**Background**
Warehouses that wrap mixed pallets often lack floor space for a fixed turntable. They need a mobile pallet wrapping robot: it drives round a standing pallet and winds stretch film on it. We are a specialist maker of packaging machines and sell through dealers, who deliver each robot by fork truck and service it on site.

**Goals**
- Wrap loads up to 1.9 m high, with the film starting within 100 mm of the floor.
- Follow any load from 600 x 600 mm upward, without programming.
- Stretch the film by 250%, with a pull that can be set from 20 to 100 N.
- Travel at up to 80 m/min.
- Wrap 100 loads on one charge, with no mains lead in use. Recharge from 110 V 60 Hz or 230 V 50 Hz.
- Let one person steer it to the next pallet. The handle takes a 300 N pull with two hands.
- Let one person push it away when it has no power.

**Constraints**
- Film: standard rolls 500 mm wide, up to 250 mm across and 20 kg, on a 76 mm core.
- Height below 2.6 m, for warehouse doors. Mass below 400 kg without film.
- It can be lifted on adjustable fork tines of 100 x 45 mm.
- Dry indoor concrete, with slopes up to 3%.
- People walk nearby. It must stop before anything hard strikes them. EN 415-6 and ISO 3691-4 apply.
- 300 robots a year, at a works cost of 5,000 euro.
- Our trade is sheet metal and welding. The tooling budget is 40,000 euro for the whole robot, and two fitters do the final assembly.

The designer's answer:

**What the brief asks of the machine**

I size for 369 kg: 349 kg from my sum of the pieces, and a 20 kg roll. The worst case has that roll at the top of the mast, full film pull and a 3% slope. Places are in mm: x from the rear axle, z from the floor.

**Finding the way round a pallet**

1. *A feeler steers, not a motor.* A safety scanner with powered steering would take a large share of 5,000 euro. Instead a wheel on an arm rolls along the load, and a torsion spring round the kingpin turns the front fork toward it. The wheel leads the kingpin by 450 and stands 830 to its right. The spring gives 29 N m straight ahead, so the contact force is 29 / 0.45 = 64 N.

2. *Rear wheels drive.* A driven front wheel would hang a heavy motor on that light spring. One bought 24 V, 500 W transaxle with differential and brake turns two 240 mm wheels.
   - Steady need: 72 N rolling (at 2%) + 109 N slope + 130 N film = 311 N. Rated: 40 N m / 0.12 m = 333 N.
   - Starting at 0.5 m/s² adds 185 N, 496 N in all. The current limit allows 76 / 0.12 = 633 N.

3. *The arm is S355 tube, 33.7 x 4.* If the wheel wedges, the drive's 633 N acts 783 mm from the weld: 496 N m / 2,487 mm³ = 199 MPa. That is the steady push alone: at 55 m/min the moving robot brings 155 J more. What reaches the arm must be worked out, and a joint that gives way added if the tube would bend.

**Keeping the nose down**

4. *Batteries are the ballast.* Two 12 V, 100 Ah lead blocks, 62 kg, lie low between axle and kingpin, and the front bulkhead is 15 thick. I estimate the mass centre 164 ahead of the axle and 700 high.
   - Holding down: 3,620 N x 0.164 = 594 N m.
   - Lifting: 129 (starting) + 241 (130 N of film at 1.855 m, taken as pulling straight back) + 76 (slope) = 446 N m.
   - The remaining 148 N m leaves 218 N on the steered wheels, 680 ahead of the axle.

5. *Fork pockets lie under the batteries.* Two 120 x 60 x 3 box tubes take the tines from behind. The carriage must be raised first. Without power, a hex key in the lift motor's worm shaft winds it up.

**Reaching 1.9 m under a 2.6 m door**

6. *One fixed mast.* A telescopic mast pays only under lower doors. A stroke of 1,550 carries the film's edges from 55 to 2,105, and the lamp ends at 2,322.

7. *Worm motor and 08B chain.* A planetary gearmotor would need a brake; the worm holds the load by itself. Carriage, roll and trolley weigh about 66 kg, or 650 N. The motor gives 30 N m / 30.5 mm = 982 N at 5 m/min.
   - The carriage hangs 311 behind the chain. Its moment loads each trolley axle with 540 x 311 / 315 = 533 N, shared by two acetal rollers.
   - If the chain goes slack, a spring pulls its anchor down 8. That frees a pawl, which swings into a rack of 25 pitch.

**Stretching film by 250%**

8. *Two geared rollers.* Equal 60 mm rollers run on gears of 70 and 20 teeth: 3.5 : 1. A plain film brake would be cheaper, but can't hold a fixed stretch.
   - Speed: 320 rpm x 27 / 20 = 432 rpm, or 81 m/min at the surface.
   - Torque: 7 N m at the motor gives 5.2 N m at the fast roller. If stretching takes 200 N, with 20 N from the roll's brake and 16 N of pull at the exit, the need is 184 x 0.03 − 180 x 0.03 x 20/70 = 4.0 N m.

9. *A sprung dancer sets the pull.* Its angle tells the controller how fast to feed. I estimate a range of 16 to 130 N.

**Stopping before something hard arrives**

10. *A sprung hoop, not a scanner.* The 1.2 mm spring-steel hoop stands on two levers, each with a safety switch. Straight ahead it can give 276 before the tiller's foot arrives. At 55 m/min the stop takes 15 (to trip) + 46 (50 ms) + 210 (at 2 m/s²) = 271. At 35 degrees of steering only 83 is free, which allows 21 m/min. The safety relay watches angle and speed.

11. *The carriage guards its own underside.* A 16 mm foam safety pad cuts the lift, and the door over the rollers has a coded switch.

**Moving it by hand**

12. *A folding tiller.* Its bowed box-tube post passes round the hood's nose. At 300 N the upright post sees about 55 MPa, and the plate it leans on 126 MPa. Folded, its S355 heel sees about 235 MPa. A lever behind the right wheel releases the brake, and a falling latch holds it.

**Leads to moving parts**

13. An energy chain inside the mast serves the carriage. Its five leads pass the mast's slot inside a 5 mm trolley cheek, between two acetal covers. The tiller's wires run inside its post.

**Making 300 a year**

- Chassis, mast, fork and trolley: laser-cut and folded steel, welded, then coated with the seats masked. This needs no press tools. The fork's tongue and cheeks, the kingpin and the feeler arm are S355, for the steering loads.
- Carriage base and roof: 20 mm 6061 plate, with the bearing seats bored in one set-up.
- Stretch rollers: NBR moulded on turned aluminium. Gears: hobbed 42CrMo4.
- Rear hubs: sand-cast A356, turned, with bonded rubber tyres.
- Hood, lid and caps: vacuum-formed ABS, which asks for about 3 degrees of draft. An injection tool for a hood 1.1 m long would break the tooling budget.
- The tiller's switch pod is the only injection moulding. One half, turned round, serves both sides.
- Bought: transaxle, gearmotors, chain, bearings, front wheels, batteries, charger and controls.

**Assembly and service**

1. Fit the transaxle from below, then the rear wheels.
2. Fit the fork, bumper and switches.
3. Build the mast lying down with its trolley and chain; raise it and screw in four M12 bolts.
4. Fit control panel, charger and batteries, then hood and lid.
5. Hang the bench-built carriage on two pins, fix it with four M8 screws, and plug it in.
6. Fit the carriage's door and cap, then pendant and tiller, and load a roll.

For service, fold the tiller forward and open the lid: batteries, fuses and controls are in reach.

**Check against the brief**

| Target | Verdict |
|---|---|
| 1.9 m load, film within 100 mm of the floor | Met: 2,105 and 55 |
| 600 x 600 load | To be tested. At about 38 degrees the axle's middle runs at 680 / tan 38° = 870; less 369 of hood, 501 remains against a half diagonal of 424. Missed where the load has a step of about 36, or 20 in a very long face |
| 250% stretch | Met by the gear ratio; motor torque to be tested |
| 20 to 100 N pull | To be tested; 16 to 130 estimated |
| 80 m/min | Missed on an open floor: at most 55 straight and 21 at 35 degrees, and less once the tiller's foot has its pad. 80 is released only in a fenced bay. Question to the buyer: is that enough? |
| 100 loads a charge | To be tested; 80 Ah usable allows 0.8 Ah each |
| 110 and 230 V charging | Met: the on-board charger takes 110 to 230 V |
| 300 N on the handle | Met by calculation: at most about 235 of S355's 355 MPa, in the tiller's heel |
| Steered by one person | To be tested: the spring asks up to 41 / 0.78 = 53 N at the folded tiller, and the tyres' scrub comes on top |
| Pushed without power | Brake release fitted; effort to be tested |
| Film rolls | Met: a 250 roll's film clears the door post by 8 |
| Below 2.6 m | Met: 2,322 |
| Below 400 kg | Met on estimate: 330 budgeted, 349 summed; to be weighed |
| Fork tines | Met: 114 x 54 inside, carriage raised |
| 3% slope | Not shown: driving has only 7% in hand on the rated torque, with rolling and mass centre estimated. Rolling must be measured, and above 94 N it needs a stronger transaxle; stopping downhill to be tested |
| Stop before anything hard strikes, standards | Missed at the feeler arm, which is unguarded, and at the tiller's foot in tight turns. Missed too at the rear: the robot backs at up to 10 m/min with no bumper there, and needs one. The rest is to be tested. From 40 degrees on the bumper doesn't cover the whole stop, though the robot creeps at 15 m/min. There the tiller's foot needs a safety pad with 56 of overtravel: 12.5 in 50 ms and 15.6 at 2 m/s², doubled because the fork runs twice as fast as the axle at the 60 degree lock. Its place is still to be checked: it must pass over the hoop and let the tiller fold |
| 5,000 euro, tooling, two fitters | Not costed: parts, tooling and the fitters' hours must be worked out before release; served by passive steering, the hoop, welded sheet and formed covers |

Weak spots I accept:
- The feeler arm stands outside the bumper, unguarded. It needs a sprung bow of its own on the safety relay; how far that must give has to be worked out. The model below still lacks this bow, the pad on the tiller's foot, the rear bumper, the larger feeler wheel and the fork's damper, and all must be in it before release.
- The feeler can wedge at a step of about 36 in a pallet's load, or 20 in a very long face. Mixed pallets have such steps, so it needs a larger wheel, about 330 x 50 / 36 = 458 across for a step of 50; the buyer must say how deep they get, and the added weight counts in the swing below.
- Stopping at 3 m/s² would allow 66 m/min, but asks for a friction of about 0.69 at the rear tyres, so it holds only on dry concrete. The relay's speeds must therefore rest on 2 m/s², which asks for 0.37, or 0.45 down a 3% slope; the model's table still has 3 m/s² and must be reset. At 55 m/min the stop takes 271 of the 276. The pad on the tiller's foot, even crushed, takes more than the 5 left, so the speeds must come down further once its thickness is known.
- A tiller let go from the left lock may put 1,100 N on the feeler wheel, square to its line to the kingpin. With a lever of 727 mm that is about 320 MPa at the arm's root, close to S355's yield, and must be tested. A damper on the fork must soften that swing; whether the feeler then still keeps up has to be tested.

design.py (build123d, millimetres) builds the pieces and their assembly, and ends with product, the parts list, where each made piece names the folder of its shop programs. Its other words: bodies: what moves as one, the first standing still; joins: how the copies of a body hold; joints: a tree, each at 0 in the pose drawn; stops: copies that meet at the end of a range; couples: gears, screws, belts and cables; followers: pushed along until they touch; rolls: how it runs on the floor; springs: their two ends; cables: drawn only; order: each copy with the way it comes from, and how far; show: about six seconds of the product at work; along: threaded on before the wire is fixed; yearly: how many are made in a year; spec: the ratings, loads, sizes and flows of such a product; drives: what moves each axis; tools: tool points with their payload. Part 1 of 6:

FILE: design.py
"""Mobile pallet wrapping robot. It drives toward -x with the pallet on its right (+y); x = 0 is the rear axle."""
import functools
import math
from bisect import bisect
from itertools import accumulate

from build123d import *


# ---- Stock and standards
THIN, SHEET, PLATE, THICK = 2, 3, 5, 10  # steel thicknesses
PITCH = {3: 0.5, 4: 0.7, 5: 0.8, 6: 1, 8: 1.25, 10: 1.5, 12: 1.75}  # ISO 261 coarse
CLEAR = {3: 3.4, 4: 4.5, 5: 5.5, 6: 6.6, 8: 9, 10: 11, 12: 13.5}  # ISO 273 medium
WELD_PLAY = 0.3  # round a piece that is welded into a cut hole
LEAD = 0.5  # lead-in chamfer
CLINCH = {3: (4.2, 4.2), 4: (5.4, 7.9), 5: (6.4, 8.7)}  # self-clinching standoffs and nuts for thin sheet: hole, body
STUD_HOLE = 8  # over the flange of an ISO 13918 weld stud M6
SHAFT_FIT, SEAT_FIT, SLIP_FIT = 0.01, 0.02, 0.02  # over size of a k6 journal, under size of an N7 seat, over size of an H7 seat
SHOULDER = {6: (10, 4.5, 5, 9.5), 8: (13, 5.5, 6, 11), 10: (16, 7, 8, 13), 12: (18, 9, 10, 16)}  # ISO 7379 shoulder screws: head across and high, thread and its length
POST_THREAD = SHOULDER[6][2]  # of the smallest, which serve as posts for light springs
SENSOR_D, SENSOR_L = 12, 45  # inductive switches, M12 x 1
UP, DOWN, FORE, AFT, LEFT, RIGHT = (0, 0, 1), (0, 0, -1), (-1, 0, 0), (1, 0, 0), (0, -1, 0), (0, 1, 0)
SIDES = (-1, 1)

# ---- Chassis
FLOOR_Z, TUB_HALF, TUB_FRONT, TUB_REAR, TUB_TOP = 22, 348, -660, -145, 215
TUB_IN, TUB_FLOOR = TUB_HALF - PLATE, FLOOR_Z + PLATE
BULKHEAD_X, BULKHEAD_T, WELL_HALF = -535, 15, 250  # the front bulkhead, thick to keep the steered wheels down, and their well
BULKHEAD_REAR = BULKHEAD_X + BULKHEAD_T
BOX_HALF, BOX_REAR, DECK_Z, DECK_T = 265, 110, 248, 12
DECK_TOP, NOSE_TOP = DECK_Z + DECK_T, TUB_TOP + THICK
CABLE_WINDOW = (-258, -220, 124, 240)  # y and z in the rear bulkhead
CHANNEL_Y, CHANNEL_W, CHANNEL_H = 185, 120, 60  # for fork tines 100 x 45, which go in from behind once the carriage is driven or wound up
CHANNEL_PLAY = 0.75  # round a channel in the rear bulkhead, for the tolerance of an EN 10219 hollow section
CHANNEL_TOP = TUB_FLOOR + CHANNEL_H
BATTERY, BATTERY_X, BATTERY_Y = (330, 173, 215), -335, 90  # 12 V 100 Ah block
TRAY_HALF, TIE_Y, BATTERY_POST_X = 198, 184, 130
BATTERY_Z = CHANNEL_TOP + SHEET
BATTERY_TOP = BATTERY_Z + BATTERY[2]

# ---- Traction
WHEEL_D, WHEEL_W, WHEEL_Y, RIM_D, RIM_W = 240, 65, 310, 190, 60
HUB_D, HUB_L, SPOKES, SPOKE_T, SPOKE_TURN = 54, 56, 5, 12, 65
AXLE_Z, HALF_SHAFT_D = WHEEL_D / 2, 25
AXLE_TUBE_D, AXLE_BOLT_X, AXLE_FLANGE, AXLE_HALF = 50, 45, (62, 34), BOX_HALF - PLATE - THIN  # a shim lies beyond each flange
TRACTION_MOTOR = (-78, 58)  # x and z from the axle
# The brake's hand release stands out through the axle box, behind the right wheel. Pushed to the right, it is kept by a latch that falls over it
RELEASE_AT, RELEASE_SWING, RELEASE_D, RELEASE_BOSS, RELEASE_REACH = (TRACTION_MOTOR[0], 172, AXLE_Z + TRACTION_MOTOR[1]), 10, 10, 68, 228  # from its pivot: the yoke's boss, the ball
LATCH_AT, LATCH_T, LATCH_FALL, LATCH_NOTCH, LATCH_L = (236, 176), 8, 14, (-38, -20), 84  # y and z of its pivot; the notch counts from there
BRAKE_D, WASHER_T = 96, 1.6

# ---- Steering; x and y of its pieces count from the kingpin
KING_X, STEER_POSE, STEER_LOCK = -680, 35, 60
FRONT_D, FRONT_Y, FRONT_HUB = 160, 55, 60
TONGUE_Z, TONGUE_HALF = 124, 45
TONGUE_TOP = TONGUE_Z + THICK
HOUSING_D, HOUSING_Z, HOUSING_TOP = 80, 175, 262
TAPER_BORE, TAPER_OD, TAPER_T, TAPER_ZS = 30, 62, 17.25, (200, 247)  # ISO 355 30206, backs of the outer rings
STOP_R, STOP_D, STOP_H, STOP_PIN_D, PIN_D, SPRING_ARM = 170, 70, 30, 30, 16, 110  # the stop's rubber catches the fork when the tiller is let go
STOP_Z = (TUB_TOP + NOSE_TOP - STOP_H) / 2
# The steering spring is wound round the kingpin: 29 N m straight ahead, 21 at 40 degrees to the right, 17 and 41 at the two locks
STEER_WIRE, STEER_COIL_R, STEER_COILS, STEER_PITCH, STEER_LEG, STEER_PRELOAD = 7.5, 48, 9, 8, 110, 143  # the preload in degrees, straight ahead
BUMPER_SPRING, DANCER_SPRING, PAWL_SPRING, ANCHOR_SPRING = (1.4, 12), (3, 20), (0.8, 8), (2, 14)  # tension springs: wire, outside
ANGLE_SENSOR_Z, ANGLE_SENSOR_H, ANGLE_SCREW_Y, SENSOR_BRIDGE_XS = 283, 14, 17, (-696, -630, -598)  # over a magnet on the kingpin
POST_DEEP, POST_WIDE, POST_WALL = 30, 50, 2.5
# The tiller stands as near the hood as the steering locks allow, and its stops lie behind it, so that the bumper has 276 to give
TILLER_X, TILLER_Z, TILLER_FOLD, POST_TAIL, POST_RISE = -368, 130, 60, 14, 128
POST_R, POST_LEAN, POST_END = 580, 55, 105
CHEEK_NOSE, CHEEK_TOP, TILLER_STOP_H, TILLER_BUSH_D, TILLER_WASHER_T, TILLER_PLAY = 17, 215, 40, 16, 2, 0.5  # the cheeks' nose counts from the pivot
CHEEK_Y, TILLER_STOP_X = (POST_WIDE + TILLER_PLAY) / 2 + TILLER_WASHER_T, TILLER_X + POST_DEEP / 2  # inner faces
FEELER_CHEEK_T, NECK_BEVEL, RIB_H, TILLER_HOLE = 20, 8, 34, 10.2  # the right cheek carries the feeler; both run on as ribs under the tongue
CHEEK_OUT, FEELER_CHEEK_OUT = CHEEK_Y + THICK, CHEEK_Y + FEELER_CHEEK_T
TONGUE_GAP, HEEL_REACH, HEEL_PLUG = 42, 58, 45  # from the pivot: the tongue's front edge, and the two ends of the heel that folds up under it
BAR_D, BAR_HALF, BAR_R, BAR_GAP, GRIP_D = 28, 135, 60, 150, 34
POD_HALF, POD_DEEP, POD_TOP, POD_BOTTOM, POD_WALL, POD_SCREW_Z = 52, 28, 40, -48, 3, -36
KEY_Y, KEY_SIZE = 22, (20, 26)
# The feeler leads the kingpin by 450 and stands 830 to its right: it wedges only at a step of 36 in a pallet's load, or of 20 in an endless face
ARM_D, ARM_WALL, ARM_Z, ARM_LEAN, ARM_REACH = 33.7, 4, 184, 55, 760  # its crank leans forward from the upright
ARM_FOOT, ARM_R, ARM_CLIMB, ARM_SLOPE, ARM_BEVEL = 290, 70, 40, 105, 2.5  # its ends are bevelled, and welded through the wall
FEELER_D, FEELER_W, FEELER_Z, CLAMP_W, CLAMP_H = 330, 70, 130, 45, 60

# ---- Bumper
# Each end of the hoop is screwed to a lever. A push anywhere on the hoop bows one side or both outward, and that lever's flag leaves its switch
HOOP_R, HOOP_X, HOOP_END, HOOP_Z, HOOP_H, HOOP_STEP_X, HOOP_STEP, HOOP_RISE = 335, -1010, -700, 45, 75, -935, 12, 15
HOOP_T, HOOP_SCREW_XS = 1.2, (-730, -710)
LEVER_X, LEVER_REACH, LEVER_NOSE, LEVER_H, LEVER_SWING = -748, 18, 14, 47.5, 10
LEVER_PIVOT_L, LEVER_POST_R, FLAG_R, FLAG_ANGLE = 50, 62, 100, -38  # the flag's edge stands on the switch's axis
BRACKET_Z, BRACKET_END, BUMPER_ANCHOR_X = 110, -582, -598
LEVER_Y, LEVER_Z = HOOP_R - HOOP_T - LEVER_REACH, BRACKET_Z - LEVER_PIVOT_L + 1 + LEVER_H / 2

# ---- Mast and lift
MAST_FRONT, MAST_REAR, MAST_HALF, MAST_TOP = -55, 120, 120, 2240
MAST_Z, MAST_X = DECK_TOP + THICK, (MAST_FRONT + MAST_REAR) / 2
SLOT_Y, SLOT_W, STRIP_SCREW_Z, HEAD_SCREW_YS, HEAD_SCREW_Z = 55, 11.5, 2218, (76, 102), 2205
GUIDE_STRIP_YS, GUIDE_STRIP_W, GUIDE_STRIP_ZS, GUIDE_SCREW_ZS = (16, 92), 46, (330, 1045), (345, 688, 1030)
FOOT_BOLTS = [(x, s * 143) for x in (-35, 85) for s in SIDES]
MAST_WAYS = [(-5, s * 90) for s in SIDES]  # cable holes in deck and foot
RAIL_X, RAIL_W, RAIL_H, RAIL_WALL, TROLLEY_ROLLER_D, TROLLEY_ROLLER_W = 70, 50, 25, 4, 41, 16
SIDE_PAD, SIDE_SHIM, SIDE_PLAY = (24, 4.2), 2, 0.3  # across and thick; shims of 0 to 4 take up the welded mast's width
STROKE, BUFFER_H = 1550, 20
TROLLEY_Z = MAST_Z + BUFFER_H
TROLLEY_TOP = MAST_TOP - PLATE - BUFFER_H - STROKE
TROLLEY_AXLE_ZS = (320, 635)
LIMIT_X, LIMIT_RISE, LIMIT_GAP, LIMIT_LUG_Y, LIMIT_WAY_Y = 42, 45, 2.5, 35, -20  # the switches look sideways at the right cheek, and trip 25 before the buffers
CHAIN_PITCH, CHAIN_ROLLER, CHAIN_W, CHAIN_H, CHAIN_TEETH, CHAIN_LINKS = 12.7, 8.51, 17, 11.8, 15, 298  # ISO 606 08B-1
CHAIN_PIN, CHAIN_INNER, CHAIN_PLATE, TAB_REACH, TAB_W, TAB_HOLE = 4.45, 11.4, 1.6, 13, 11.6, 4.3  # its pins, the room between its outer plates, and the M1 attachment
CHAIN_R = CHAIN_PITCH / 2 / math.sin(math.pi / CHAIN_TEETH)
CHAIN_X, SPROCKET_Z, CHAIN_SPAN = -15, 345, (CHAIN_LINKS - CHAIN_TEETH) / 2 * CHAIN_PITCH
IDLER_Z = SPROCKET_Z + CHAIN_SPAN
ANCHOR_Z, ANCHOR_X, ANCHOR_DROP = 485, CHAIN_X + CHAIN_W / 2 + SHEET, 8  # a spring pulls it down with 110 N when the chain goes slack
ANCHOR_SCREWS = [(-CHAIN_R + 14, ANCHOR_Z + k * CHAIN_PITCH) for k in (-3, 0, 3)]
ANCHOR_HALF, ANCHOR_T, ANCHOR_POST_Z, BRIDGE_T, BRIDGE_HALF = 47, 12, 369, 8, 50
TABS = [(TAB_REACH - CHAIN_R, ANCHOR_Z + s * CHAIN_PITCH) for s in SIDES]  # two connecting links close the chain, and the anchor is bolted between their tabs
CHAIN_PHASE = ((ANCHOR_Z - SPROCKET_Z) / CHAIN_PITCH + 0.5) % 1  # pitches from the sprocket's level to the next pin
LIFT_SCREWS, LIFT_PILOT = [(s * 72, k * 35) for s in SIDES for k in SIDES], 70
YOKE, TENSION_Y = (40, 100, 4, 38), 11  # tube across, high, wall, length
PAWL_AT, PAWL_SWING, PAWL_BORE, PAWL_Y = (18, 555), 9.5, 16, -SLOT_Y - PLATE / 2 - 0.5  # at rest its nose is 6 clear of the rack
RACK_Z, RACK_TEETH, RACK_PITCH, RACK_TIP, RACK_ROOT = 453, 63, 25, -34, -45
PAWL_SHOE, PAWL_TAIL, PAWL_ANCHOR = (51, ANCHOR_Z + 8), (PAWL_AT[0], 590), (94, 590)
HEAD_WAY, HOLDER_ZS = (-12, -80), (560, 960, 1360, 1900)  # cable hole in the head, cable holders on the left wall
# The carriage's five leads hang in an energy chain, and pass the mast's slot one above another inside the right cheek, in the 5 between two acetal covers
LEAD_DS, LEAD_PITCH = (4, 4, 4.2, 4.2, 4.2), 4.4  # two of 2.5 mm2 and three of 4 x 0.14 mm2, all chain grade
LINK_T, LINK_LOOP, LINK_ZS, LINK_REACH, LINK_RISE = 12.5, 82, (1340, 425), 22, 14  # thickness, span, its two brackets; from stud and from wall
COVER_T, COVER_XS, COVER_HALF, COVER_SCREW_X, LOOM_AT, LOOM_ZS = 1.5, (100, 142), 30, 134, (20, 107), (700, 1250)
MAST_CAP_H, MAST_CAP_DOME, CAP_SCREW_Z, LAMP_D, LAMP_H = 32, 58, 2254, 72, 24
COVER_WALL, COVER_DRAFT, COVER_PAD = 2.5, 3, 1.5  # the pad is a rubber washer under a screw
MAST_CAP_GAP, PENDANT_GAP = 0.9, 0.5  # under the trimmed rims

# ---- Pendant; places on its face count from the middle
PENDANT_W, PENDANT_H, PENDANT_D, PENDANT_R = 190, 400, 62, 80
PENDANT_X, PENDANT_Y, PENDANT_Z = MAST_FRONT - PENDANT_W / 2 - 1, -112, 1512
SCREEN, SCREEN_AT, STOP_AT = (98, 146), (4, 36), (-17, 160)
KNOBS_AT = [(SCREEN_AT[0] + s * 48, -96) for s in SIDES]
KEYS_AT = [(SCREEN_AT[0] + a, -96 + b) for a, b in ((0, 24), (0, -24), (-18, 0), (18, 0))]
BEZEL_D, BEZEL_T = 22, 1.5  # round the upper and the lower key
BUTTONS_AT = [(SCREEN_AT[0] + k * 50, -152) for k in (-1, 0, 1)]
PENDANT_POSTS = [(x, z) for x in (-70, 74) for z in (-60, 115)]
SCREEN_EARS, SCREEN_POST_L = [(a * 40, b * 90) for a in SIDES for b in SIDES], 16  # from the screen's middle
PENDANT_BOLT_Y, PENDANT_BOLT_ZS, PENDANT_WAY = -26, (-140, 0, 140), (-90, -40)

# ---- Film carriage, at the foot of its stroke
BACK_X, DOOR_X, CARRIAGE_LEFT, CARRIAGE_RIGHT, DOOR_RIGHT = 200, 388, -130, 232, 212
BASE_Z, ROOF_Z, SLAB = 28, 587, 20
BASE_TOP, ROOF_TOP = BASE_Z + SLAB, ROOF_Z + SLAB
ENTRY_XS, HINGE_X, HINGE_ZS, HINGE_L, HINGE_HOLES = (245, 292), 356, (82, 545), 60, (12, 18)
DOOR_ZS, DOOR_SWING = (32, 579), 90
CAP_XS, CAP_YS, CAP_Z, CAP_EDGE, CAP_CREST, CAP_SCREW_XS = (193, 393), (-142, 240), 583, 660, 686, (225, 337)
ROOF_YS = (CAP_YS[0] + 3.8, CAP_YS[1] - 3.8)
ROLL_AT, ROLL_D, ROLL_H, CORE_BORE, CORE_D, ROLL_Z = (296, -282), 220, 500, 76, 92, 55
MOUNT_SCREWS, MOUNT_PINS = [(y, z) for y in (-110, 82) for z in (315, 545)], [(s * 110, 380) for s in SIDES]  # the carriage is hung on the pins
SLAB_SCREW_YS, POST_SCREW_XS, POST_T, PAD_T = (-105, -45, 60, 180), (312, 331), 12, 16
POST_BEVEL = (14, 9)  # along and into the door post, whose edge then stays 8 clear of the film from a roll of 250
MODULE, PINION_TEETH, GEAR_TEETH, DRIVE_TEETH, GEAR_W, GEAR_Z, GEAR_BORE = 2, 20, 70, 27, 20, 614, 15  # 3.5 : 1 is 250% stretch
GEAR_SPAN, DRIVE_SPAN = (MODULE * (teeth + GEAR_TEETH) / 2 for teeth in (PINION_TEETH, DRIVE_TEETH))
# The film runs from the roll round the entry idler, in an S round the slow and the fast roller, and round wrap idler, dancer roller, return idler and exit idler to the load.
# Every gap on its way is 24 or more, for the fingers that thread it.
SLOW_AT, FAST_ANGLE, MOTOR_ANGLE, MOTOR_PILOT = (313, -60), 128, 70, 40
ROLLER_D, ROLLER_CORE_D, ROLLER_L, ROLLER_Z = 60, 50, 515, 53
IDLERS_AT, IDLER_D = [(250, -90), (350, 109), (350, 170), (316, 216)], 25  # entry, wrap, return, exit
# The dancer balances 16 N of film pull at rest and 130 N at its stop; the controller holds the angle of the pull that is set
DANCER_AT, DANCER_ARM, DANCER_SWING, DANCER_PLAY, ARM_T, CROSS_PIN = (240, 212), 80, 35, 0.5, 12, 4
CAM_ANGLE, CAM_ARM, CAM_HALF, CAM_Z, DANCER_ANCHOR, DANCER_SPRING_Z = -40, 50, 12, ROOF_TOP + 4, (271, 65), ROOF_TOP + 26
BIG, SMALL = (20, 47, 14), (10, 26, 8)  # ISO 15 ball bearings 6204 and 6000
BIG_WAVE, SMALL_WAVE = (46.6, 39.2, 0.6, 2.2), (25.6, 21.4, 0.3, 1.4)  # a wave washer over each upper one: outside, inside, sheet, fitted height
# The roll's brake holds the film back with 20 to 25 N, from a full roll to its core
LINING, BRAKE_SPRING, BRAKE_SPRING_L, GRIP_RING = (68, 44, 2), (3, 30), 36, (64, 80, 12, 14)  # the ring: inside, outside, high, above the flange
CATCH, ACTUATOR, ACTUATOR_Z, ACTUATOR_EAR = (14, 58, 26), (8, 58, 16), 570, (37, 3)  # the door switch and its coded actuator: deep, long, high; an ear's reach and thickness
CATCH_AT, PHOTOCELL_AT, PHOTOCELL_WAY = (DOOR_X - THIN - ACTUATOR[0] - CATCH[0] / 2, 130), (200, 520), (160, 480)
ACTUATOR_STUDS = [(CATCH_AT[1] + s * ACTUATOR_EAR[0], ACTUATOR_Z) for s in SIDES]
CARRIAGE_WAY, PAD_WAY = (82, 470), (214, 96)

# ---- Control panel; places on it are x and z
PANEL_SPACER, PANEL_XS, PANEL_ZS, RAIL_AT, RAIL_L = 30, (-514, -156), (112, 470), (-380, 410), 240
PANEL_Y, PANEL_STUDS = PANEL_SPACER + THIN - TUB_IN, [(x, z) for x in (-505, -166) for z in (126, 204)]  # on the tub's left wall, facing the hatch
PLC_X, RELAY_X, TERMINALS_X = -50, 20, 70  # along the rail
BOARD, BOARDS_AT, BOARD_HOLES = (110, 80), [(-440, 300), (-315, 300)], (100, 70)
CONTROLLER_AT, CONTACTOR_AT, FUSE_AT, ISOLATOR_AT, FIELD_AT = (-425, 195), (-280, 195), (-205, 340), (-205, 420), (-205, 195)
BOARD_SUPPLY, BOARD_MOTOR, BOARD_CONTROL = (-42, 16), (-42, -16), (44, 0)  # terminals, seen from the board's face
SENSOR_BOX_X, BOX_EAR, TILLER_WAY = -560, 56, (-748, 0)
CHARGER_AT, CHARGER_EARS, EARTH_AT, HORN_AT = (-340, 292), (240, 60), (-260, 218), (-600, 170)
INLET_AT, INLET_WINDOW = (-410, 105), (56, 44)  # x and z of the charger's mains inlet, behind windows in tub and hood

# ---- Hood and lid. A row is one ring of the skin: height at x = 0, tilt (degrees, nose down),
# front x, rear x, half width, length of the rounded nose, rear corner radius.
HOOD_ROWS = [(55, 0, -984, 142, 369, 400, 50), (200, 0, -976, 134, 361, 400, 50), (345, 0, -968, 126, 353, 400, 50),
             (450, 2, -892, 121, 348, 380, 50), (560, 4, -800, 119, 332, 360, 50), (625, 5, -675, 114, 250, 300, 50),
             (660, 5, -430, 92, 165, 230, 45), (668, 5, -250, 40, 80, 120, 30)]
HOOD_WALL, NOSE_FULLNESS, HOOD_HEM = 3, 2.4, 62  # fullness: superellipse power of the nose, seen from above
HOOD_NOSE_Z, HOOD_TAIL_Z = 144, 195
HOOD_EDGE = [(-1100, HOOD_NOSE_Z), (-790, HOOD_NOSE_Z, 70), (-738, HOOD_HEM, 10)]
HOOD_ARCH = [(-208, HOOD_HEM, 50), (-178, 195, 110), (-35, 275, 150), (95, HOOD_TAIL_Z, 60), (220, HOOD_TAIL_Z)]
HOOD_SCREW_RISE, HOOD_SCREW_YS = 25, (60, 215)  # above the bracket's foot; front and rear
MAST_GAP, HATCH_INSET, HOOD_PAD = 4, 11, 2
LID_ROWS = [(611, 5, -691, -11, 269, 321, 14), (640, 5, -686, -16, 266, 318, 22), (648, 4.8, -650, -28, 238, 320, 40),
            (661, 2.5, -450, -40, 198, 250, 50), (662, 0, -300, -48, 160, 110, 50)]
LID_WALL, LID_RIM, LID_NOTCH, LID_PIVOT, LID_SWING = 3, 619, -112, (-16, 690), 82
LID_TOP, LID_BUFFER_X = LID_ROWS[-1][0], -691.6
LID_SCREWS = [(x, 144) for x in (-100, -76)]
GRIP_XS, GRIP_Y = (-600, -520), 268  # a notch in the hatch's right edge, for the fingers that lift the lid


# ======== Places that follow from the sizes
def polar(centre, radius, degrees):
    return centre[0] + radius * math.cos(math.radians(degrees)), centre[1] + radius * math.sin(math.radians(degrees))


def mirrored(point):
    """A place on the right side, with its twin on the left before it."""
    return [(point[0], s * point[1]) for s in SIDES]


def place(point, way=UP, x=None):
    """A frame at the point, with z along the way."""
    return Plane(origin=point, x_dir=x, z_dir=way).location


def side_view(y):
    """For plates drawn in x and z, whose thickness runs from y to the left."""
    return place((0, y, 0), LEFT, AFT)


def end_view(x):
    """For plates drawn in y and z, whose thickness runs from x to the rear."""
    return place((x, 0, 0), AFT, RIGHT)


def spot(frame, x=0, y=0, z=0):
    return [round(v, 3) for v in (frame * Pos(x, y, z)).position]


def heading(frame, way):
    return [round(v, 6) for v in (frame * Pos(*way)).position - frame.position]


STEER = Pos(KING_X, 0, 0) * Rot(0, 0, -STEER_POSE)
TILLER = STEER * Pos(TILLER_X, 0, TILLER_Z)
POST_TIP = Pos(POST_R, 0, POST_RISE) * Rot(0, POST_LEAN, 0) * Pos(-POST_R, 0, POST_END)
POD = TILLER * POST_TIP * Pos(0, 0, BAR_D / 2)
ARM = STEER * Pos(TILLER_X, FEELER_CHEEK_OUT, ARM_Z) * Rot(0, 0, 90) * Rot(-ARM_LEAN, 0, 0)
ARM_RISE = 2 * ARM_R * (1 - math.cos(math.radians(ARM_CLIMB))) + ARM_SLOPE * math.sin(math.radians(ARM_CLIMB))
ARM_END = ARM_REACH - ARM_FOOT - 2 * ARM_R * math.sin(math.radians(ARM_CLIMB)) - ARM_SLOPE * math.cos(math.radians(ARM_CLIMB))
CLAMP = ARM * Pos(ARM_REACH + CLAMP_W / 2, 0, ARM_RISE) * Rot(ARM_LEAN, 0, 0)
FEELER = Pos(*spot(CLAMP)[:2], FEELER_Z)
FRONT_WHEELS = [STEER * place((0, s * FRONT_Y, FRONT_D / 2), (0, s, 0), AFT) for s in SIDES]
WHEELS = [place((0, s * WHEEL_Y, AXLE_Z), (0, s, 0), AFT) * Rot(0, 0, -s * SPOKE_TURN) for s in SIDES]
FAST_AT, MOTOR_AT = polar(SLOW_AT, GEAR_SPAN, FAST_ANGLE), polar(SLOW_AT, DRIVE_SPAN, MOTOR_ANGLE)
MOTOR_SCREWS = [polar(MOTOR_AT, 30, 45 + 90 * k) for k in range(4)]
DANCER_TIP, CAM_TIP, CAM_SENSOR = polar(DANCER_AT, DANCER_ARM, -90), polar(DANCER_AT, CAM_ARM, CAM_ANGLE), polar(DANCER_AT, 24, DANCER_SWING / 2)
CAM_STOPS = [polar(polar(DANCER_AT, reach, a), CAM_HALF + 4, a + s * 90) for reach, a, s in ((36, CAM_ANGLE, -1), (CAM_ARM, CAM_ANGLE + DANCER_SWING, 1))]
LEG_ANGLE = math.degrees(math.asin((STEER_COIL_R + (STEER_WIRE + PIN_D) / 2) / SPRING_ARM))  # between a leg of the steering spring and the radius to its post
STEER_COIL = STEER * Pos(0, 0, (TONGUE_TOP + TUB_TOP - STEER_COILS * STEER_PITCH) / 2) * Rot(0, 0, LEG_ANGLE)
SPRING_ANCHOR = polar((KING_X, 0), SPRING_ARM, 180 - STEER_POSE + 2 * LEG_ANGLE)
SENSOR_BRIDGE_SCREWS = [(SENSOR_BRIDGE_XS[2] - 10, s * 14) for s in SIDES]
LEVER_POST, BUMPER_SWITCH = (polar((LEVER_X, LEVER_Y), reach, FLAG_ANGLE) for reach in (LEVER_POST_R, FLAG_R))  # on the right side
BUMPER_ANCHOR = (BUMPER_ANCHOR_X, LEVER_POST[1])
NOSE_WAYS = [TILLER_WAY, *mirrored(BUMPER_SWITCH)]
LIMIT_ZS = (MAST_Z + LIMIT_RISE, MAST_TOP - PLATE - LIMIT_RISE)
LINK_XS, LINK_Y = (MAST_FRONT + SHEET + LINK_RISE, MAST_FRONT + SHEET + LINK_RISE + LINK_LOOP), SLOT_Y + PLATE / 2 + LINK_RISE
COVER_SCREWS = [(COVER_SCREW_X, CARRIAGE_WAY[1] + s * (COVER_HALF - 7)) for s in SIDES]
CHARGER_STUDS = [(CHARGER_AT[0] + s * CHARGER_EARS[0] / 2, CHARGER_AT[1] + k * CHARGER_EARS[1] / 2) for s in SIDES for k in SIDES]
PENDANT = place((PENDANT_X, PENDANT_Y, PENDANT_Z), LEFT, AFT)
PANEL = place((0, PANEL_Y, 0), RIGHT, FORE)
HINGES = [Pos(HINGE_X, CARRIAGE_LEFT - 4, z) for z in HINGE_ZS]
LATCH = end_view(BOX_REAR) * Pos(*LATCH_AT)
SPROCKET = place((CHAIN_X, 0, SPROCKET_Z), FORE, LEFT)


def in_mesh(angle, teeth):
    """Turn of a pinion that stands at this angle from the big gear, so that tooth meets gap."""
    return angle + 180 + 180 / teeth + angle * GEAR_TEETH / teeth


def hood_fixing(front, y):
    """The frame of a hood screw, on the outer skin, with z outward."""
    z = (NOSE_TOP if front else DECK_TOP) + HOOD_SCREW_RISE
    low, high = HOOD_ROWS[:2]
    _, _, nose_x, rear, half, nose, _ = (a + (b - a) * (z - low[0]) / (high[0] - low[0]) for a, b in zip(low, high))
    draft = (low[3] - high[3]) / (high[0] - low[0])
    if not front:
        return place((rear, y, z), (1, 0, draft), RIGHT)
    u, v = (1 - (abs(y) / half) ** NOSE_FULLNESS) ** (1 / NOSE_FULLNESS), abs(y) / half
    turn = math.copysign((v / u) ** (NOSE_FULLNESS - 1) * nose / half, y)
    return place((nose_x + nose * (1 - u), y, z), (-1, turn, draft), (-turn, -1, 0))


HOOD_FIXINGS = [hood_fixing(front, s * y) for front, y in zip((True, False), HOOD_SCREW_YS) for s in SIDES]
HOOD_DRAFT = math.degrees(math.atan((HOOD_ROWS[0][3] - HOOD_ROWS[1][3]) / (HOOD_ROWS[1][0] - HOOD_ROWS[0][0])))


def hood_bracket_place(fixing):
    inside = (fixing * Pos(0, 0, -HOOD_WALL - HOOD_PAD)).position
    out = Vector(*heading(fixing, UP)[:2]).normalized()
    return place((inside.X, inside.Y, fixing.position.Z - HOOD_SCREW_RISE), UP, out)


def between(a, b, gap):
    """The ends of a tension spring that is hooked on two pins, its frame and its length."""
    a, b = Vector(a), Vector(b)
    way = (b - a).normalized()
    return list(a + way * gap), list(b - way * gap), place(a + way * gap, way), round((b - a).length - 2 * gap, 3)


BUMPER_PULLS = [between((*a, BRACKET_Z + THICK + 6.5), (*b, BRACKET_Z + THICK + 6.5), 3 + BUMPER_SPRING[0] / 2) for a, b in zip(mirrored(BUMPER_ANCHOR), mirrored(LEVER_POST))]
DANCER_PULL = between((*DANCER_ANCHOR, DANCER_SPRING_Z), (*CAM_TIP, DANCER_SPRING_Z), 5 + DANCER_SPRING[0] / 2)
PAWL_PULL = between((PAWL_ANCHOR[0], PAWL_Y - 17, PAWL_ANCHOR[1]), (PAWL_TAIL[0], PAWL_Y - 17, PAWL_TAIL[1]), 3 + PAWL_SPRING[0] / 2)
ANCHOR_PULL = between(*[(ANCHOR_X + 25, ANCHOR_SCREWS[1][0], z) for z in (ANCHOR_POST_Z, ANCHOR_Z)], 4 + ANCHOR_SPRING[0] / 2)


# ======== Features that many pieces share
FROM_0 = (Align.CENTER, Align.CENTER, Align.MIN)


def contour(corners, close=True):
    """Lines through the corners (x, y), rounded where one has a radius as its third number."""
    edges, ends = [], []
    for k, corner in enumerate(corners):
        p = Vector(corner[:2])
        if len(corner) < 3 or not corner[2]:
            ends.append((p, None, p))
            continue
        a, b = ((Vector(corners[j % len(corners)][:2]) - p).normalized() for j in (k - 1, k + 1))
        half = math.radians(a.get_angle(b)) / 2
        reach = corner[2] / math.tan(half)
        ends.append((p + a * reach, p + (a + b).normalized() * (corner[2] / math.sin(half) - corner[2]), p + b * reach))
    for k, (start, middle, end) in enumerate(ends):
        if middle is not None:
            edges.append(Edge.make_three_point_arc(start, middle, end))
        following = ends[(k + 1) % len(ends)][0]
        if (close or k < len(ends) - 1) and (following - end).length > 1e-6:
            edges.append(Edge.make_line(end, following))
    return Wire(edges)


def outline(corners):
    face = Face(contour(corners))
    return face if face.normal_at().Z > 0 else -face


def rect(x0, x1, y0, y1, r=0):
    return [(x0, y0, r), (x1, y0, r), (x1, y1, r), (x0, y1, r)]


def both_sides(half):
    """An outline that is symmetric about y = 0."""
    return half + [(c[0], -c[1], *c[2:]) for c in reversed(half)]


def plate(corners, thickness, holes=(), windows=()):
    """A flat cut piece; holes are (x, y, diameter)."""
    with BuildPart() as piece:
        with BuildSketch():
            add(outline(corners))
            for x, y, d in holes:
                with Locations((x, y)):
                    Circle(d / 2, mode=Mode.SUBTRACT)
            for window in windows:
                add(outline(window) if isinstance(window, list) else window, mode=Mode.SUBTRACT)
        extrude(amount=thickness)
    return piece.part


def folded(points, thickness, radius):
    """The section of a folded sheet, which lies to the left of the line through the points."""
    points = [Vector(p) for p in points]
    ways = [(b - a).normalized() for a, b in zip(points, points[1:])]
    near, far = [], []
    for p, a, b in zip(points, ways[:1] + ways, ways + ways[-1:]):
        q, turn = p + Vector(-a.Y - b.Y, a.X + b.X) * (thickness / (1 + a.dot(b))), a.cross(b).Z
        radii = (0, 0) if abs(turn) < 1e-9 else (radius + thickness, radius) if turn > 0 else (radius, radius + thickness)
        near.append((p.X, p.Y, radii[0]))
        far.append((q.X, q.Y, radii[1]))
    return outline(near + far[::-1])


def block(x0, x1, y0, y1, z0, z1, r=0, mode=Mode.ADD):
    extrude(Pos(0, 0, min(z0, z1)) * outline(rect(x0, x1, y0, y1, r)), abs(z1 - z0), UP, mode=mode)


def pegs(d, length, way, *points, mode=Mode.ADD):
    with Locations(*[place(p, way) for p in points]):
        Cylinder(d / 2, length, align=FROM_0, mode=mode)


def holes(d, depth, way, *points):
    pegs(d, depth, way, *points, mode=Mode.SUBTRACT)


def tap_depths(d, depth):
    """Core diameter, and depth to the drill's tip, of a blind thread."""
    core = round(d - PITCH[d], 1)
    return core, round(depth + 3 * PITCH[d] + 0.3 * core, 1)


def tapped(d, depth, way, *points):
    """Blind threads, with the drilled room under them."""
    core, tip = tap_depths(d, depth)
    section = outline([(0, 0), (d / 2, 0), (d / 2, depth), (core / 2, depth), (core / 2, tip - 0.3 * core), (0, tip)])
    tool = Solid.revolve(Plane.XZ * section, 360, Axis.Z)
    add([place(p, way) * tool for p in points], mode=Mode.SUBTRACT)


def spun(profile, mode=Mode.ADD):
    """Revolves (radius, z) about z."""
    revolve(Plane.XZ * outline(profile), Axis.Z, mode=mode)


def stepped(start, steps, bore=False):
    """(radius, z) along the steps (diameter, end) of a shaft or bore, with a lead-in on every edge that stands out."""
    points, way = [], -1 if bore else 1
    for k, (d, end) in enumerate(steps):
        for z, j, inward in ((start, k - 1, 1), (end, k + 1, -1)):
            proud = not 0 <= j < len(steps) or (d - steps[j][0]) * way > 2 * LEAD
            points += [(d / 2 - way * LEAD, z), (d / 2, z + inward * LEAD)][::inward] if proud else [(d / 2, z)]
        start = end
    return points


def shaft(start, steps, bore=None):
    """A turned body; steps and bore are (diameter, end) from the same start."""
    spun(stepped(start, steps) + (stepped(start, bore, True)[::-1] if bore else [(0, steps[-1][1]), (0, start)]))


def creases(solid):
    """The edges where two faces meet at an angle."""
    owners = {}
    for face in solid.faces():
        for edge in face.edges():
            owners.setdefault(edge, []).append(face)
    return [edge for edge, faces in owners.items() if faces[0].normal_at(edge @ 0.5).dot(faces[-1].normal_at(edge @ 0.5)) < 0.99]


def tube(d, bore, length):
    with BuildPart() as piece:
        with BuildSketch():
            Circle(d / 2)
            Circle(bore / 2, mode=Mode.SUBTRACT)
        extrude(amount=length)
    return piece.part


def keyseat(d, width, depth, length, z):
    """DIN 6885 seat in a shaft, on its +x side."""
    with BuildSketch(Plane((d / 2 - depth, 0, z), UP, AFT), mode=Mode.PRIVATE) as seat:
        SlotOverall(length, width)
    extrude(seat.sketch, d, AFT, mode=Mode.SUBTRACT)


# ======== Chassis: one weldment
def inlet_window():
    (x, z), (w, h) = INLET_AT, INLET_WINDOW
    return rect(x - w / 2, x + w / 2, z - h / 2, z + h / 2, 8)


def make_chassis_tub():
    with BuildPart() as tub:
        section = folded([(-TUB_HALF, TUB_TOP), (-TUB_HALF, FLOOR_Z), (TUB_HALF, FLOOR_Z), (TUB_HALF, TUB_TOP)], PLATE, PLATE + 1)
        extrude(end_view(TUB_FRONT) * section, TUB_REAR - TUB_FRONT, AFT)
        block(TUB_FRONT - 30, BULKHEAD_X - 5, -WELL_HALF, WELL_HALF, 0, TUB_FLOOR + 1, 20, Mode.SUBTRACT)
        extrude(side_view(TUB_HALF) * outline(inlet_window()), PLATE, LEFT, mode=Mode.SUBTRACT)
    return tub.part


def bulkhead(top, thickness, windows=()):
    return plate([(-TUB_IN, top), (-TUB_IN, TUB_FLOOR, 8), (TUB_IN, TUB_FLOOR, 8), (TUB_IN, top)], thickness, windows=windows)


def tine_ways(grow, r, low):
    """Openings in line with the fork channels, so much larger than their outside."""
    return [rect(s * CHANNEL_Y - CHANNEL_W / 2 - grow, s * CHANNEL_Y + CHANNEL_W / 2 + grow, low, CHANNEL_TOP + grow, r) for s in SIDES]


def make_front_bulkhead():
    return bulkhead(TUB_TOP, BULKHEAD_T)


def make_rear_bulkhead():
    return bulkhead(DECK_Z, PLATE, [rect(*CABLE_WINDOW, 6), *tine_ways(CHANNEL_PLAY, 2 * SHEET, 0)])


def make_axle_box():
    with BuildPart() as box:
        section = folded([(TUB_REAR, -BOX_HALF), (BOX_REAR, -BOX_HALF), (BOX_REAR, BOX_HALF), (TUB_REAR, BOX_HALF)], PLATE, PLATE + 1)
        extrude(Pos(0, 0, FLOOR_Z) * section, DECK_Z - FLOOR_Z, UP)
        r = AXLE_TUBE_D / 2 + 0.25  # the axle is pushed up to the slot's end
        slot = outline([(-r, 0), (r, 0), (r, AXLE_Z + r, r), (-r, AXLE_Z + r, r)])
        extrude(side_view(BOX_HALF) * slot, 2 * BOX_HALF, LEFT, mode=Mode.SUBTRACT)
        holes(CLEAR[10], 2 * BOX_HALF, LEFT, *[(s * AXLE_BOLT_X, BOX_HALF, AXLE_Z) for s in SIDES])
        for way in tine_ways(-SHEET, SHEET, TUB_FLOOR + SHEET):
            extrude(end_view(BOX_REAR) * outline(way), PLATE, FORE, mode=Mode.SUBTRACT)
        (x, y, z), r = RELEASE_AT, RELEASE_D / 2 + 1.5
        end = y + ((BOX_REAR - x) * math.sin(math.radians(RELEASE_SWING)) + RELEASE_D / 2) / math.cos(math.radians(RELEASE_SWING))
        extrude(end_view(BOX_REAR) * outline(rect(y - r, end + 0.1, z - r, z + r, 4)), PLATE, FORE, mode=Mode.SUBTRACT)  # for the brake lever
        holes(SHOULDER[8][2], PLATE, FORE, (BOX_REAR, *LATCH_AT))
    return box.part


def make_brake_latch():
    """About its pivot. It lies on the brake lever, and falls when the notch comes over it; a finger lifts its free end."""
    (near, far), rest = LATCH_NOTCH, RELEASE_AT[2] + RELEASE_D / 2 - LATCH_AT[1]
    roof = rest + 8
    corners = [(-LATCH_L, rest, 4), (near, rest, 1), (near, roof, 2), (far, roof, 4), (far + 6, -13, 6), (13, -13, 12), (13, roof + 10, 12), (-LATCH_L, roof + 10, 6)]
    return plate(corners, LATCH_T, [(0, 0, 8.3)])


def make_axle_shim():
    """Pushed up between the transaxle's flange and the axle box; 1 to 3 thick, as the welded box needs."""
    (w, h), r = AXLE_FLANGE, AXLE_TUBE_D / 2 + 0.5
    return plate([(-w, -h - 20, 8), (w, -h - 20, 8), (w, h, 8), (r, h, 3), (r, -r, r), (-r, -r, r), (-r, h, 3), (-w, h, 8)], THIN, [(s * AXLE_BOLT_X, 0, CLEAR[10]) for s in SIDES])


def make_deck():
    return plate(both_sides([(TUB_REAR - PLATE, BOX_HALF - 3), (BOX_REAR - 3, BOX_HALF - 3, 8)]), DECK_T,
                 [*[(x, y, 12) for x, y in FOOT_BOLTS], *[(x, y, 44) for x, y in MAST_WAYS], (LIMIT_X, LIMIT_WAY_Y, 28), *[(RAIL_X, s * SLOT_Y, 8) for s in SIDES]])


def make_nose_plate():
    slack = math.degrees(2 / STOP_R)
    with BuildSketch() as slot:
        SlotArc(Edge.make_three_point_arc(*[polar((KING_X, 0), STOP_R, 180 + k * (STEER_LOCK - slack)) for k in (-1, 0, 1)]), STOP_D + 4)
    return plate(both_sides([(BULKHEAD_REAR, TUB_HALF - 3, 5), (TUB_FRONT, TUB_HALF - 3, 20), (-955, 90, 15)]), THICK,
                 [(KING_X, 0, HOUSING_D + WELD_PLAY), (*SPRING_ANCHOR, PIN_D + WELD_PLAY), (*HORN_AT, 8), *[(*p, 5) for p in SENSOR_BRIDGE_SCREWS],
                  *[(SENSOR_BOX_X, s * BOX_EAR, 4) for s in SIDES], *[(*p, 14) for p in NOSE_WAYS + mirrored(BUMPER_ANCHOR)]], [slot.sketch])


def make_fork_channel():
    with BuildPart() as channel:
        with BuildSketch(Plane.YZ):
            RectangleRounded(CHANNEL_W, CHANNEL_H, 2 * SHEET)
            RectangleRounded(CHANNEL_W - 2 * SHEET, CHANNEL_H - 2 * SHEET, SHEET, mode=Mode.SUBTRACT)
        extrude(amount=TUB_REAR - BULKHEAD_REAR)
    return channel.part


def make_battery_tray():
    half = BATTERY[0] / 2 + 1 + SHEET
    with BuildPart() as tray:
        extrude(side_view(TRAY_HALF) * folded([(-half, 28), (-half, 0), (half, 0), (half, 28)], SHEET, SHEET), 2 * TRAY_HALF, LEFT)
        holes(CLEAR[6], SHEET, UP, *[(0, s * TIE_Y, 0) for s in SIDES])
    return tray.part


def make_tray_divider():
    return plate(rect(-150, 150, 0, 25, 3), PLATE)


def make_battery_bar():
    return plate(rect(-20, 20, -TIE_Y - 9, TIE_Y + 9, 6), PLATE, [(0, s * TIE_Y, CLEAR[6]) for s in SIDES])


def make_hood_bracket():
    lean = math.tan(math.radians(HOOD_DRAFT))
    rise = HOOD_SCREW_RISE - (HOOD_WALL + HOOD_PAD) * math.sin(math.radians(HOOD_DRAFT))
    with BuildPart() as bracket:
        extrude(side_view(12) * folded([(-55, 0), (rise * lean, 0), (-12 * lean, rise + 12)], SHEET, SHEET), 24, LEFT)
        holes(CLEAR[6], SHEET + 1, (-1, 0, -lean), (0, 0, rise))
    return bracket.part


def make_control_panel():
    low, top = PANEL_ZS
    with BuildPart() as panel:
        extrude(end_view(PANEL_XS[0]) * folded([(PANEL_Y, low), (PANEL_Y, top), (PANEL_Y - 14, top)], THIN, THIN), PANEL_XS[1] - PANEL_XS[0], AFT)
        for d, points in ((CLINCH[4][0], PANEL_SCREWS), (CLINCH[3][0], BOARD_POSTS), (CLEAR[6], PANEL_STUDS)):
            holes(d, THIN, LEFT, *[(x, PANEL_Y, z) for x, z in points])
    return panel.part


PANEL_SCREWS = [(FIELD_AT[0], FIELD_AT[1] + s * 48) for s in SIDES] + [(x + s * half, z) for (x, z), half in ((CONTROLLER_AT, 66), (CONTACTOR_AT, 38), (FUSE_AT, 34), (ISOLATOR_AT, 36), (RAIL_AT, 112)) for s in SIDES]
BOARD_POSTS = [(x + s * BOARD_HOLES[0] / 2, z + k * BOARD_HOLES[1] / 2) for x, z in BOARDS_AT for s in SIDES for k in SIDES]


def make_driver_board():
    return plate(rect(-BOARD[0] / 2, BOARD[0] / 2, -BOARD[1] / 2, BOARD[1] / 2), 1.6, [(s * BOARD_HOLES[0] / 2, k * BOARD_HOLES[1] / 2, 3.2) for s in SIDES for k in SIDES])


# ======== Rear wheels
def wheel_casting(stock=0):
    """The hub as cast: rim, web, spokes and boss, drafted 2 degrees from the middle plane."""
    rim, inside, boss, w, l = RIM_D / 2 + stock, RIM_D / 2 - 8, HUB_D / 2, RIM_W / 2 + stock, HUB_L / 2 + stock
    with BuildPart() as hub:
        half = [(0, l), (boss - 1, l), (boss, 4, 4), (inside, 4, 4), (inside + 1, w), (rim, w)]
        parting = [(rim + 1, 0)] if stock else []
        spun(half + parting + both_sides(half)[len(half):])
        t, h = SPOKE_T / 2, HUB_L / 2 - 3
        spoke = outline([(-t, 0), (1 - t, -h, 2), (t - 1, -h, 2), (t, 0), (t - 1, h, 2), (1 - t, h, 2)])
        for k in range(SPOKES):
            turn = Rot(0, 0, 360 * k / SPOKES)
            extrude(turn * end_view(boss - 5) * spoke, inside - boss + 9, heading(turn, AFT))
        fillet([e for e in creases(hub.part) if abs((e @ 0.5).Z) <= h + 0.1 and math.hypot((e @ 0.5).X, (e @ 0.5).Y) < inside + 1], 2)
    return hub.part


def make_wheel_hub():
    with BuildPart() as hub:
        add(wheel_casting())
        spun(stepped(-HUB_L / 2, [(HALF_SHAFT_D, HUB_L / 2)], True) + [(0, HUB_L / 2), (0, -HUB_L / 2)], Mode.SUBTRACT)
        block(0, HALF_SHAFT_D / 2 + 3.3, -4, 4, -HUB_L / 2, HUB_L / 2, mode=Mode.SUBTRACT)  # DIN 6885 keyway
    return hub.part

def make_tyre():
    bore, w = RIM_D / 2 + 0.05, WHEEL_W / 2
    with BuildPart() as tyre:
        spun([(bore, -RIM_W / 2), (bore + 6, -w, 3), (WHEEL_D / 2, 1 - w, 9), (WHEEL_D / 2, w - 1, 9), (bore + 6, w, 3), (bore, RIM_W / 2)])
    return tyre.part


def make_wheel_washer():
    return tube(44, CLEAR[10], PLATE)


# ======== Steering fork, tiller and feeler
def make_kingpin_housing():
    with BuildPart() as housing:
        shaft(HOUSING_Z, [(HOUSING_D, HOUSING_TOP)], [(TAPER_OD - 2 * SEAT_FIT, TAPER_ZS[0]), (54, TAPER_ZS[1]), (TAPER_OD - 2 * SEAT_FIT, HOUSING_TOP)])
    return housing.part


KING_NUT_Z = TAPER_ZS[1] + TAPER_T
KINGPIN_TOP = KING_NUT_Z + 11
KINGPIN_STEPS = [(30, TONGUE_TOP), (40, TAPER_ZS[0] - TAPER_T), (TAPER_BORE + 2 * SHAFT_FIT, KING_NUT_Z - 4), (27.6, KING_NUT_Z - 1), (30, KINGPIN_TOP)]  # seat m6, thread M30 x 1.5


def make_kingpin():
    with BuildPart() as pin:
        shaft(TONGUE_Z, KINGPIN_STEPS)
        tapped(8, 12, DOWN, (0, 0, KINGPIN_TOP))
    return pin.part


def make_steering_tongue():
    h, tail, front = TONGUE_HALF, SPRING_ARM + 20, TILLER_X + TONGUE_GAP
    corners = [(tail, -18, 15), (tail, 18, 15), (45, h, 30), (front, h, 6), (front, -h, 6), (45, -h, 30)]
    return plate(corners, THICK, [(0, 0, 30 + WELD_PLAY), (SPRING_ARM, 0, PIN_D + WELD_PLAY), (-STOP_R, 0, STOP_PIN_D + WELD_PLAY)])


CHEEK_FRONT, CHEEK_REAR, RIB_Z = TILLER_X - CHEEK_NOSE, TILLER_STOP_X + PLATE, TONGUE_Z - RIB_H


def cheek(thickness, neck, chin, throat, vents=()):
    """It runs on forward as a rib under the tongue, passes between bumper and hood, and rises beside the tiller."""
    foot = FRONT_D / 2 - 15 - thickness
    corners = [*neck, (CHEEK_REAR, CHEEK_TOP), (CHEEK_FRONT, CHEEK_TOP, 10), (CHEEK_FRONT, chin, 12), *throat, (-45, RIB_Z, 25), (-24, foot, 15), (24, foot, 15), (42, TONGUE_Z)]
    return plate(corners, thickness, [(0, FRONT_D / 2, 25 + WELD_PLAY), (TILLER_X, TILLER_Z, TILLER_HOLE), *vents])


def make_fork_cheek():
    """The left one; the tiller's bolt draws it against the friction washers."""
    root, chin = TILLER_X + TONGUE_GAP - 2, TILLER_Z - 16
    return cheek(THICK, [(root, TONGUE_Z, 1.5), (CHEEK_REAR, TONGUE_TOP + 6, 10)], chin, [(CHEEK_REAR - 4, chin, 10), (root + 4, RIB_Z, 20)])


def make_feeler_cheek():
    """The right one; its neck is bevelled, and butt welded to the tongue's front edge. The upper hole vents the feeler arm."""
    root, chin = TILLER_X + TONGUE_GAP - WELD_PLAY, TILLER_Z - 17
    neck = [(root, TONGUE_Z), (root, TONGUE_TOP - NECK_BEVEL), (root - NECK_BEVEL, TONGUE_TOP), (CHEEK_REAR, TONGUE_TOP, 8)]
    return cheek(FEELER_CHEEK_T, neck, chin, [(CHEEK_REAR - 5, chin, 8), (CHEEK_REAR + 5, RIB_Z, 15)], [(TILLER_X, ARM_Z, TILLER_HOLE)])


def make_front_axle():
    end = FRONT_Y + FRONT_HUB - 0.5
    with BuildPart() as axle:
        shaft(-end, [(19.96, -FRONT_Y), (25, FRONT_Y), (19.96, end)])
        tapped(8, 18, UP, (0, 0, -end))
        tapped(8, 18, DOWN, (0, 0, end))
    return axle.part


def make_spring_post():
    with BuildPart() as post:
        shaft(0, [(PIN_D, THICK + 16)])
    return post.part


def make_steering_spring():
    """A left-hand torsion spring; its lower leg points along x, its upper leg the other way."""
    top, run = STEER_COILS * STEER_PITCH, 10
    with BuildPart() as spring:
        with BuildLine():
            coils = [Helix(STEER_PITCH, STEER_PITCH, STEER_COIL_R, center=(0, 0, k * STEER_PITCH), lefthand=True, mode=Mode.PRIVATE).rotate(Axis.Z, -90) for k in range(STEER_COILS)]
            low = Line((STEER_LEG, -STEER_COIL_R, 0), (run, -STEER_COIL_R, 0))
            Spline(low @ 1, coils[0] @ 0, tangents=(FORE, coils[0] % 0))
            add(coils)
            high = Spline(coils[-1] @ 1, (-run, -STEER_COIL_R, top), tangents=(coils[-1] % 1, FORE))
            Line(high @ 1, (-STEER_LEG, -STEER_COIL_R, top))
        with BuildSketch(Plane(low @ 0, z_dir=FORE)):
            Circle(STEER_WIRE / 2)
        sweep()
    return spring.part


def make_spring_arbor():
    """It carries the spring's lower coils, as the kingpin's housing does the upper."""
    with BuildPart() as arbor:
        shaft(TONGUE_TOP, [(HOUSING_D, HOUSING_Z - 2)], [(54, TONGUE_TOP + 8), (40 - 4 * SEAT_FIT, HOUSING_Z - 2)])  # the recess clears the kingpin's weld
    return arbor.part


def make_sensor_bridge():
    (nose, web, tail), top = SENSOR_BRIDGE_XS, ANGLE_SENSOR_Z + ANGLE_SENSOR_H + SHEET
    with BuildPart() as bridge:
        extrude(side_view(26) * folded([(nose, top - SHEET), (web, top - SHEET), (web, NOSE_TOP), (tail, NOSE_TOP)], SHEET, SHEET), 52, LEFT)
        holes(CLEAR[5], SHEET, UP, *[(*p, NOSE_TOP) for p in SENSOR_BRIDGE_SCREWS])
        holes(CLEAR[4], SHEET, DOWN, *[(KING_X, s * ANGLE_SCREW_Y, top) for s in SIDES])
    return bridge.part


def make_steering_stop_pin():
    with BuildPart() as pin:
        shaft(TONGUE_Z, [(STOP_PIN_D, STOP_Z + STOP_H + 1)])
    return pin.part


def make_stop_sleeve():
    return tube(STOP_D, STOP_PIN_D + 0.1, STOP_H)


def make_tiller_heel():
    """Plugged into the post's foot. Folded, its sole lies flat under the tongue."""
    half = POST_DEEP / 2 - POST_WALL - WELD_PLAY / 2
    root, tip = (spot(Rot(0, TILLER_FOLD, 0), reach, 0, TONGUE_Z - TILLER_Z)[::2] for reach in (TONGUE_GAP - 6, HEEL_REACH))
    corners = [(-half, HEEL_PLUG, 3), (half, HEEL_PLUG, 3), (half, root[1] + 4, 5), root, (*tip, 2), (tip[0] - 12, tip[1] - 7, 5), (-half, -POST_TAIL)]
    return plate(corners, THICK, [(0, 0, TILLER_BUSH_D)])


def make_tiller_stop():
    """It ties the cheeks together, and the upright post leans on it."""
    return plate(rect(-CHEEK_Y, CHEEK_Y, CHEEK_TOP - TILLER_STOP_H, CHEEK_TOP), PLATE)


def make_tiller_post():
    with BuildPart() as post:
        with BuildLine(Plane.XZ):
            foot = Line((0, -POST_TAIL), (0, POST_RISE))
            bow = JernArc(foot @ 1, foot % 1, POST_R, -POST_LEAN)
            Line(bow @ 1, bow @ 1 + (bow % 1) * POST_END)
        with BuildSketch(Plane.XY.offset(-POST_TAIL)):
            RectangleRounded(POST_DEEP, POST_WIDE, 5)
            RectangleRounded(POST_DEEP - 2 * POST_WALL, POST_WIDE - 2 * POST_WALL, 5 - POST_WALL, mode=Mode.SUBTRACT)
        sweep()
        holes(TILLER_BUSH_D, POST_WIDE, RIGHT, (0, -POST_WIDE / 2, 0))
        for s in SIDES:
            holes(6, POST_WALL + 2, heading(POST_TIP, (-s, 0, 0)), spot(POST_TIP, s * (POST_DEEP / 2 + 1), 0, BAR_D / 2 + POD_SCREW_Z))
    return post.part


def make_tiller_bush():
    with BuildPart() as bush:
        r, bevel = TILLER_BUSH_D / 2, 1.5  # for a weld that is dressed flush
        spun([(r - bevel, 0), (r, bevel), (r, POST_WIDE - bevel), (r - bevel, POST_WIDE), *stepped(0, [(TILLER_HOLE, POST_WIDE)], True)[::-1]])
    return bush.part


def make_handlebar_saddle():
    return plate(rect(-18, 18, -38, -5, 2), SHEET, [(0, 0, BAR_D + WELD_PLAY)])


def make_handlebar():
    with BuildPart() as bar:
        with BuildLine(Plane.YZ):
            Line((-BAR_GAP / 2, -2 * BAR_R), (-BAR_HALF, -2 * BAR_R))
            ThreePointArc((-BAR_HALF, -2 * BAR_R), (-BAR_HALF - BAR_R, -BAR_R), (-BAR_HALF, 0))
            Line((-BAR_HALF, 0), (BAR_HALF, 0))
            ThreePointArc((BAR_HALF, 0), (BAR_HALF + BAR_R, -BAR_R), (BAR_HALF, -2 * BAR_R))
            Line((BAR_HALF, -2 * BAR_R), (BAR_GAP / 2, -2 * BAR_R))
        with BuildSketch(Plane((0, -BAR_GAP / 2, -2 * BAR_R), z_dir=LEFT)):
            Circle(BAR_D / 2)
            Circle(BAR_D / 2 - 2, mode=Mode.SUBTRACT)
        sweep()
        holes(8, BAR_D, DOWN, (0, 0, BAR_D / 2))  # cable way
    return bar.part
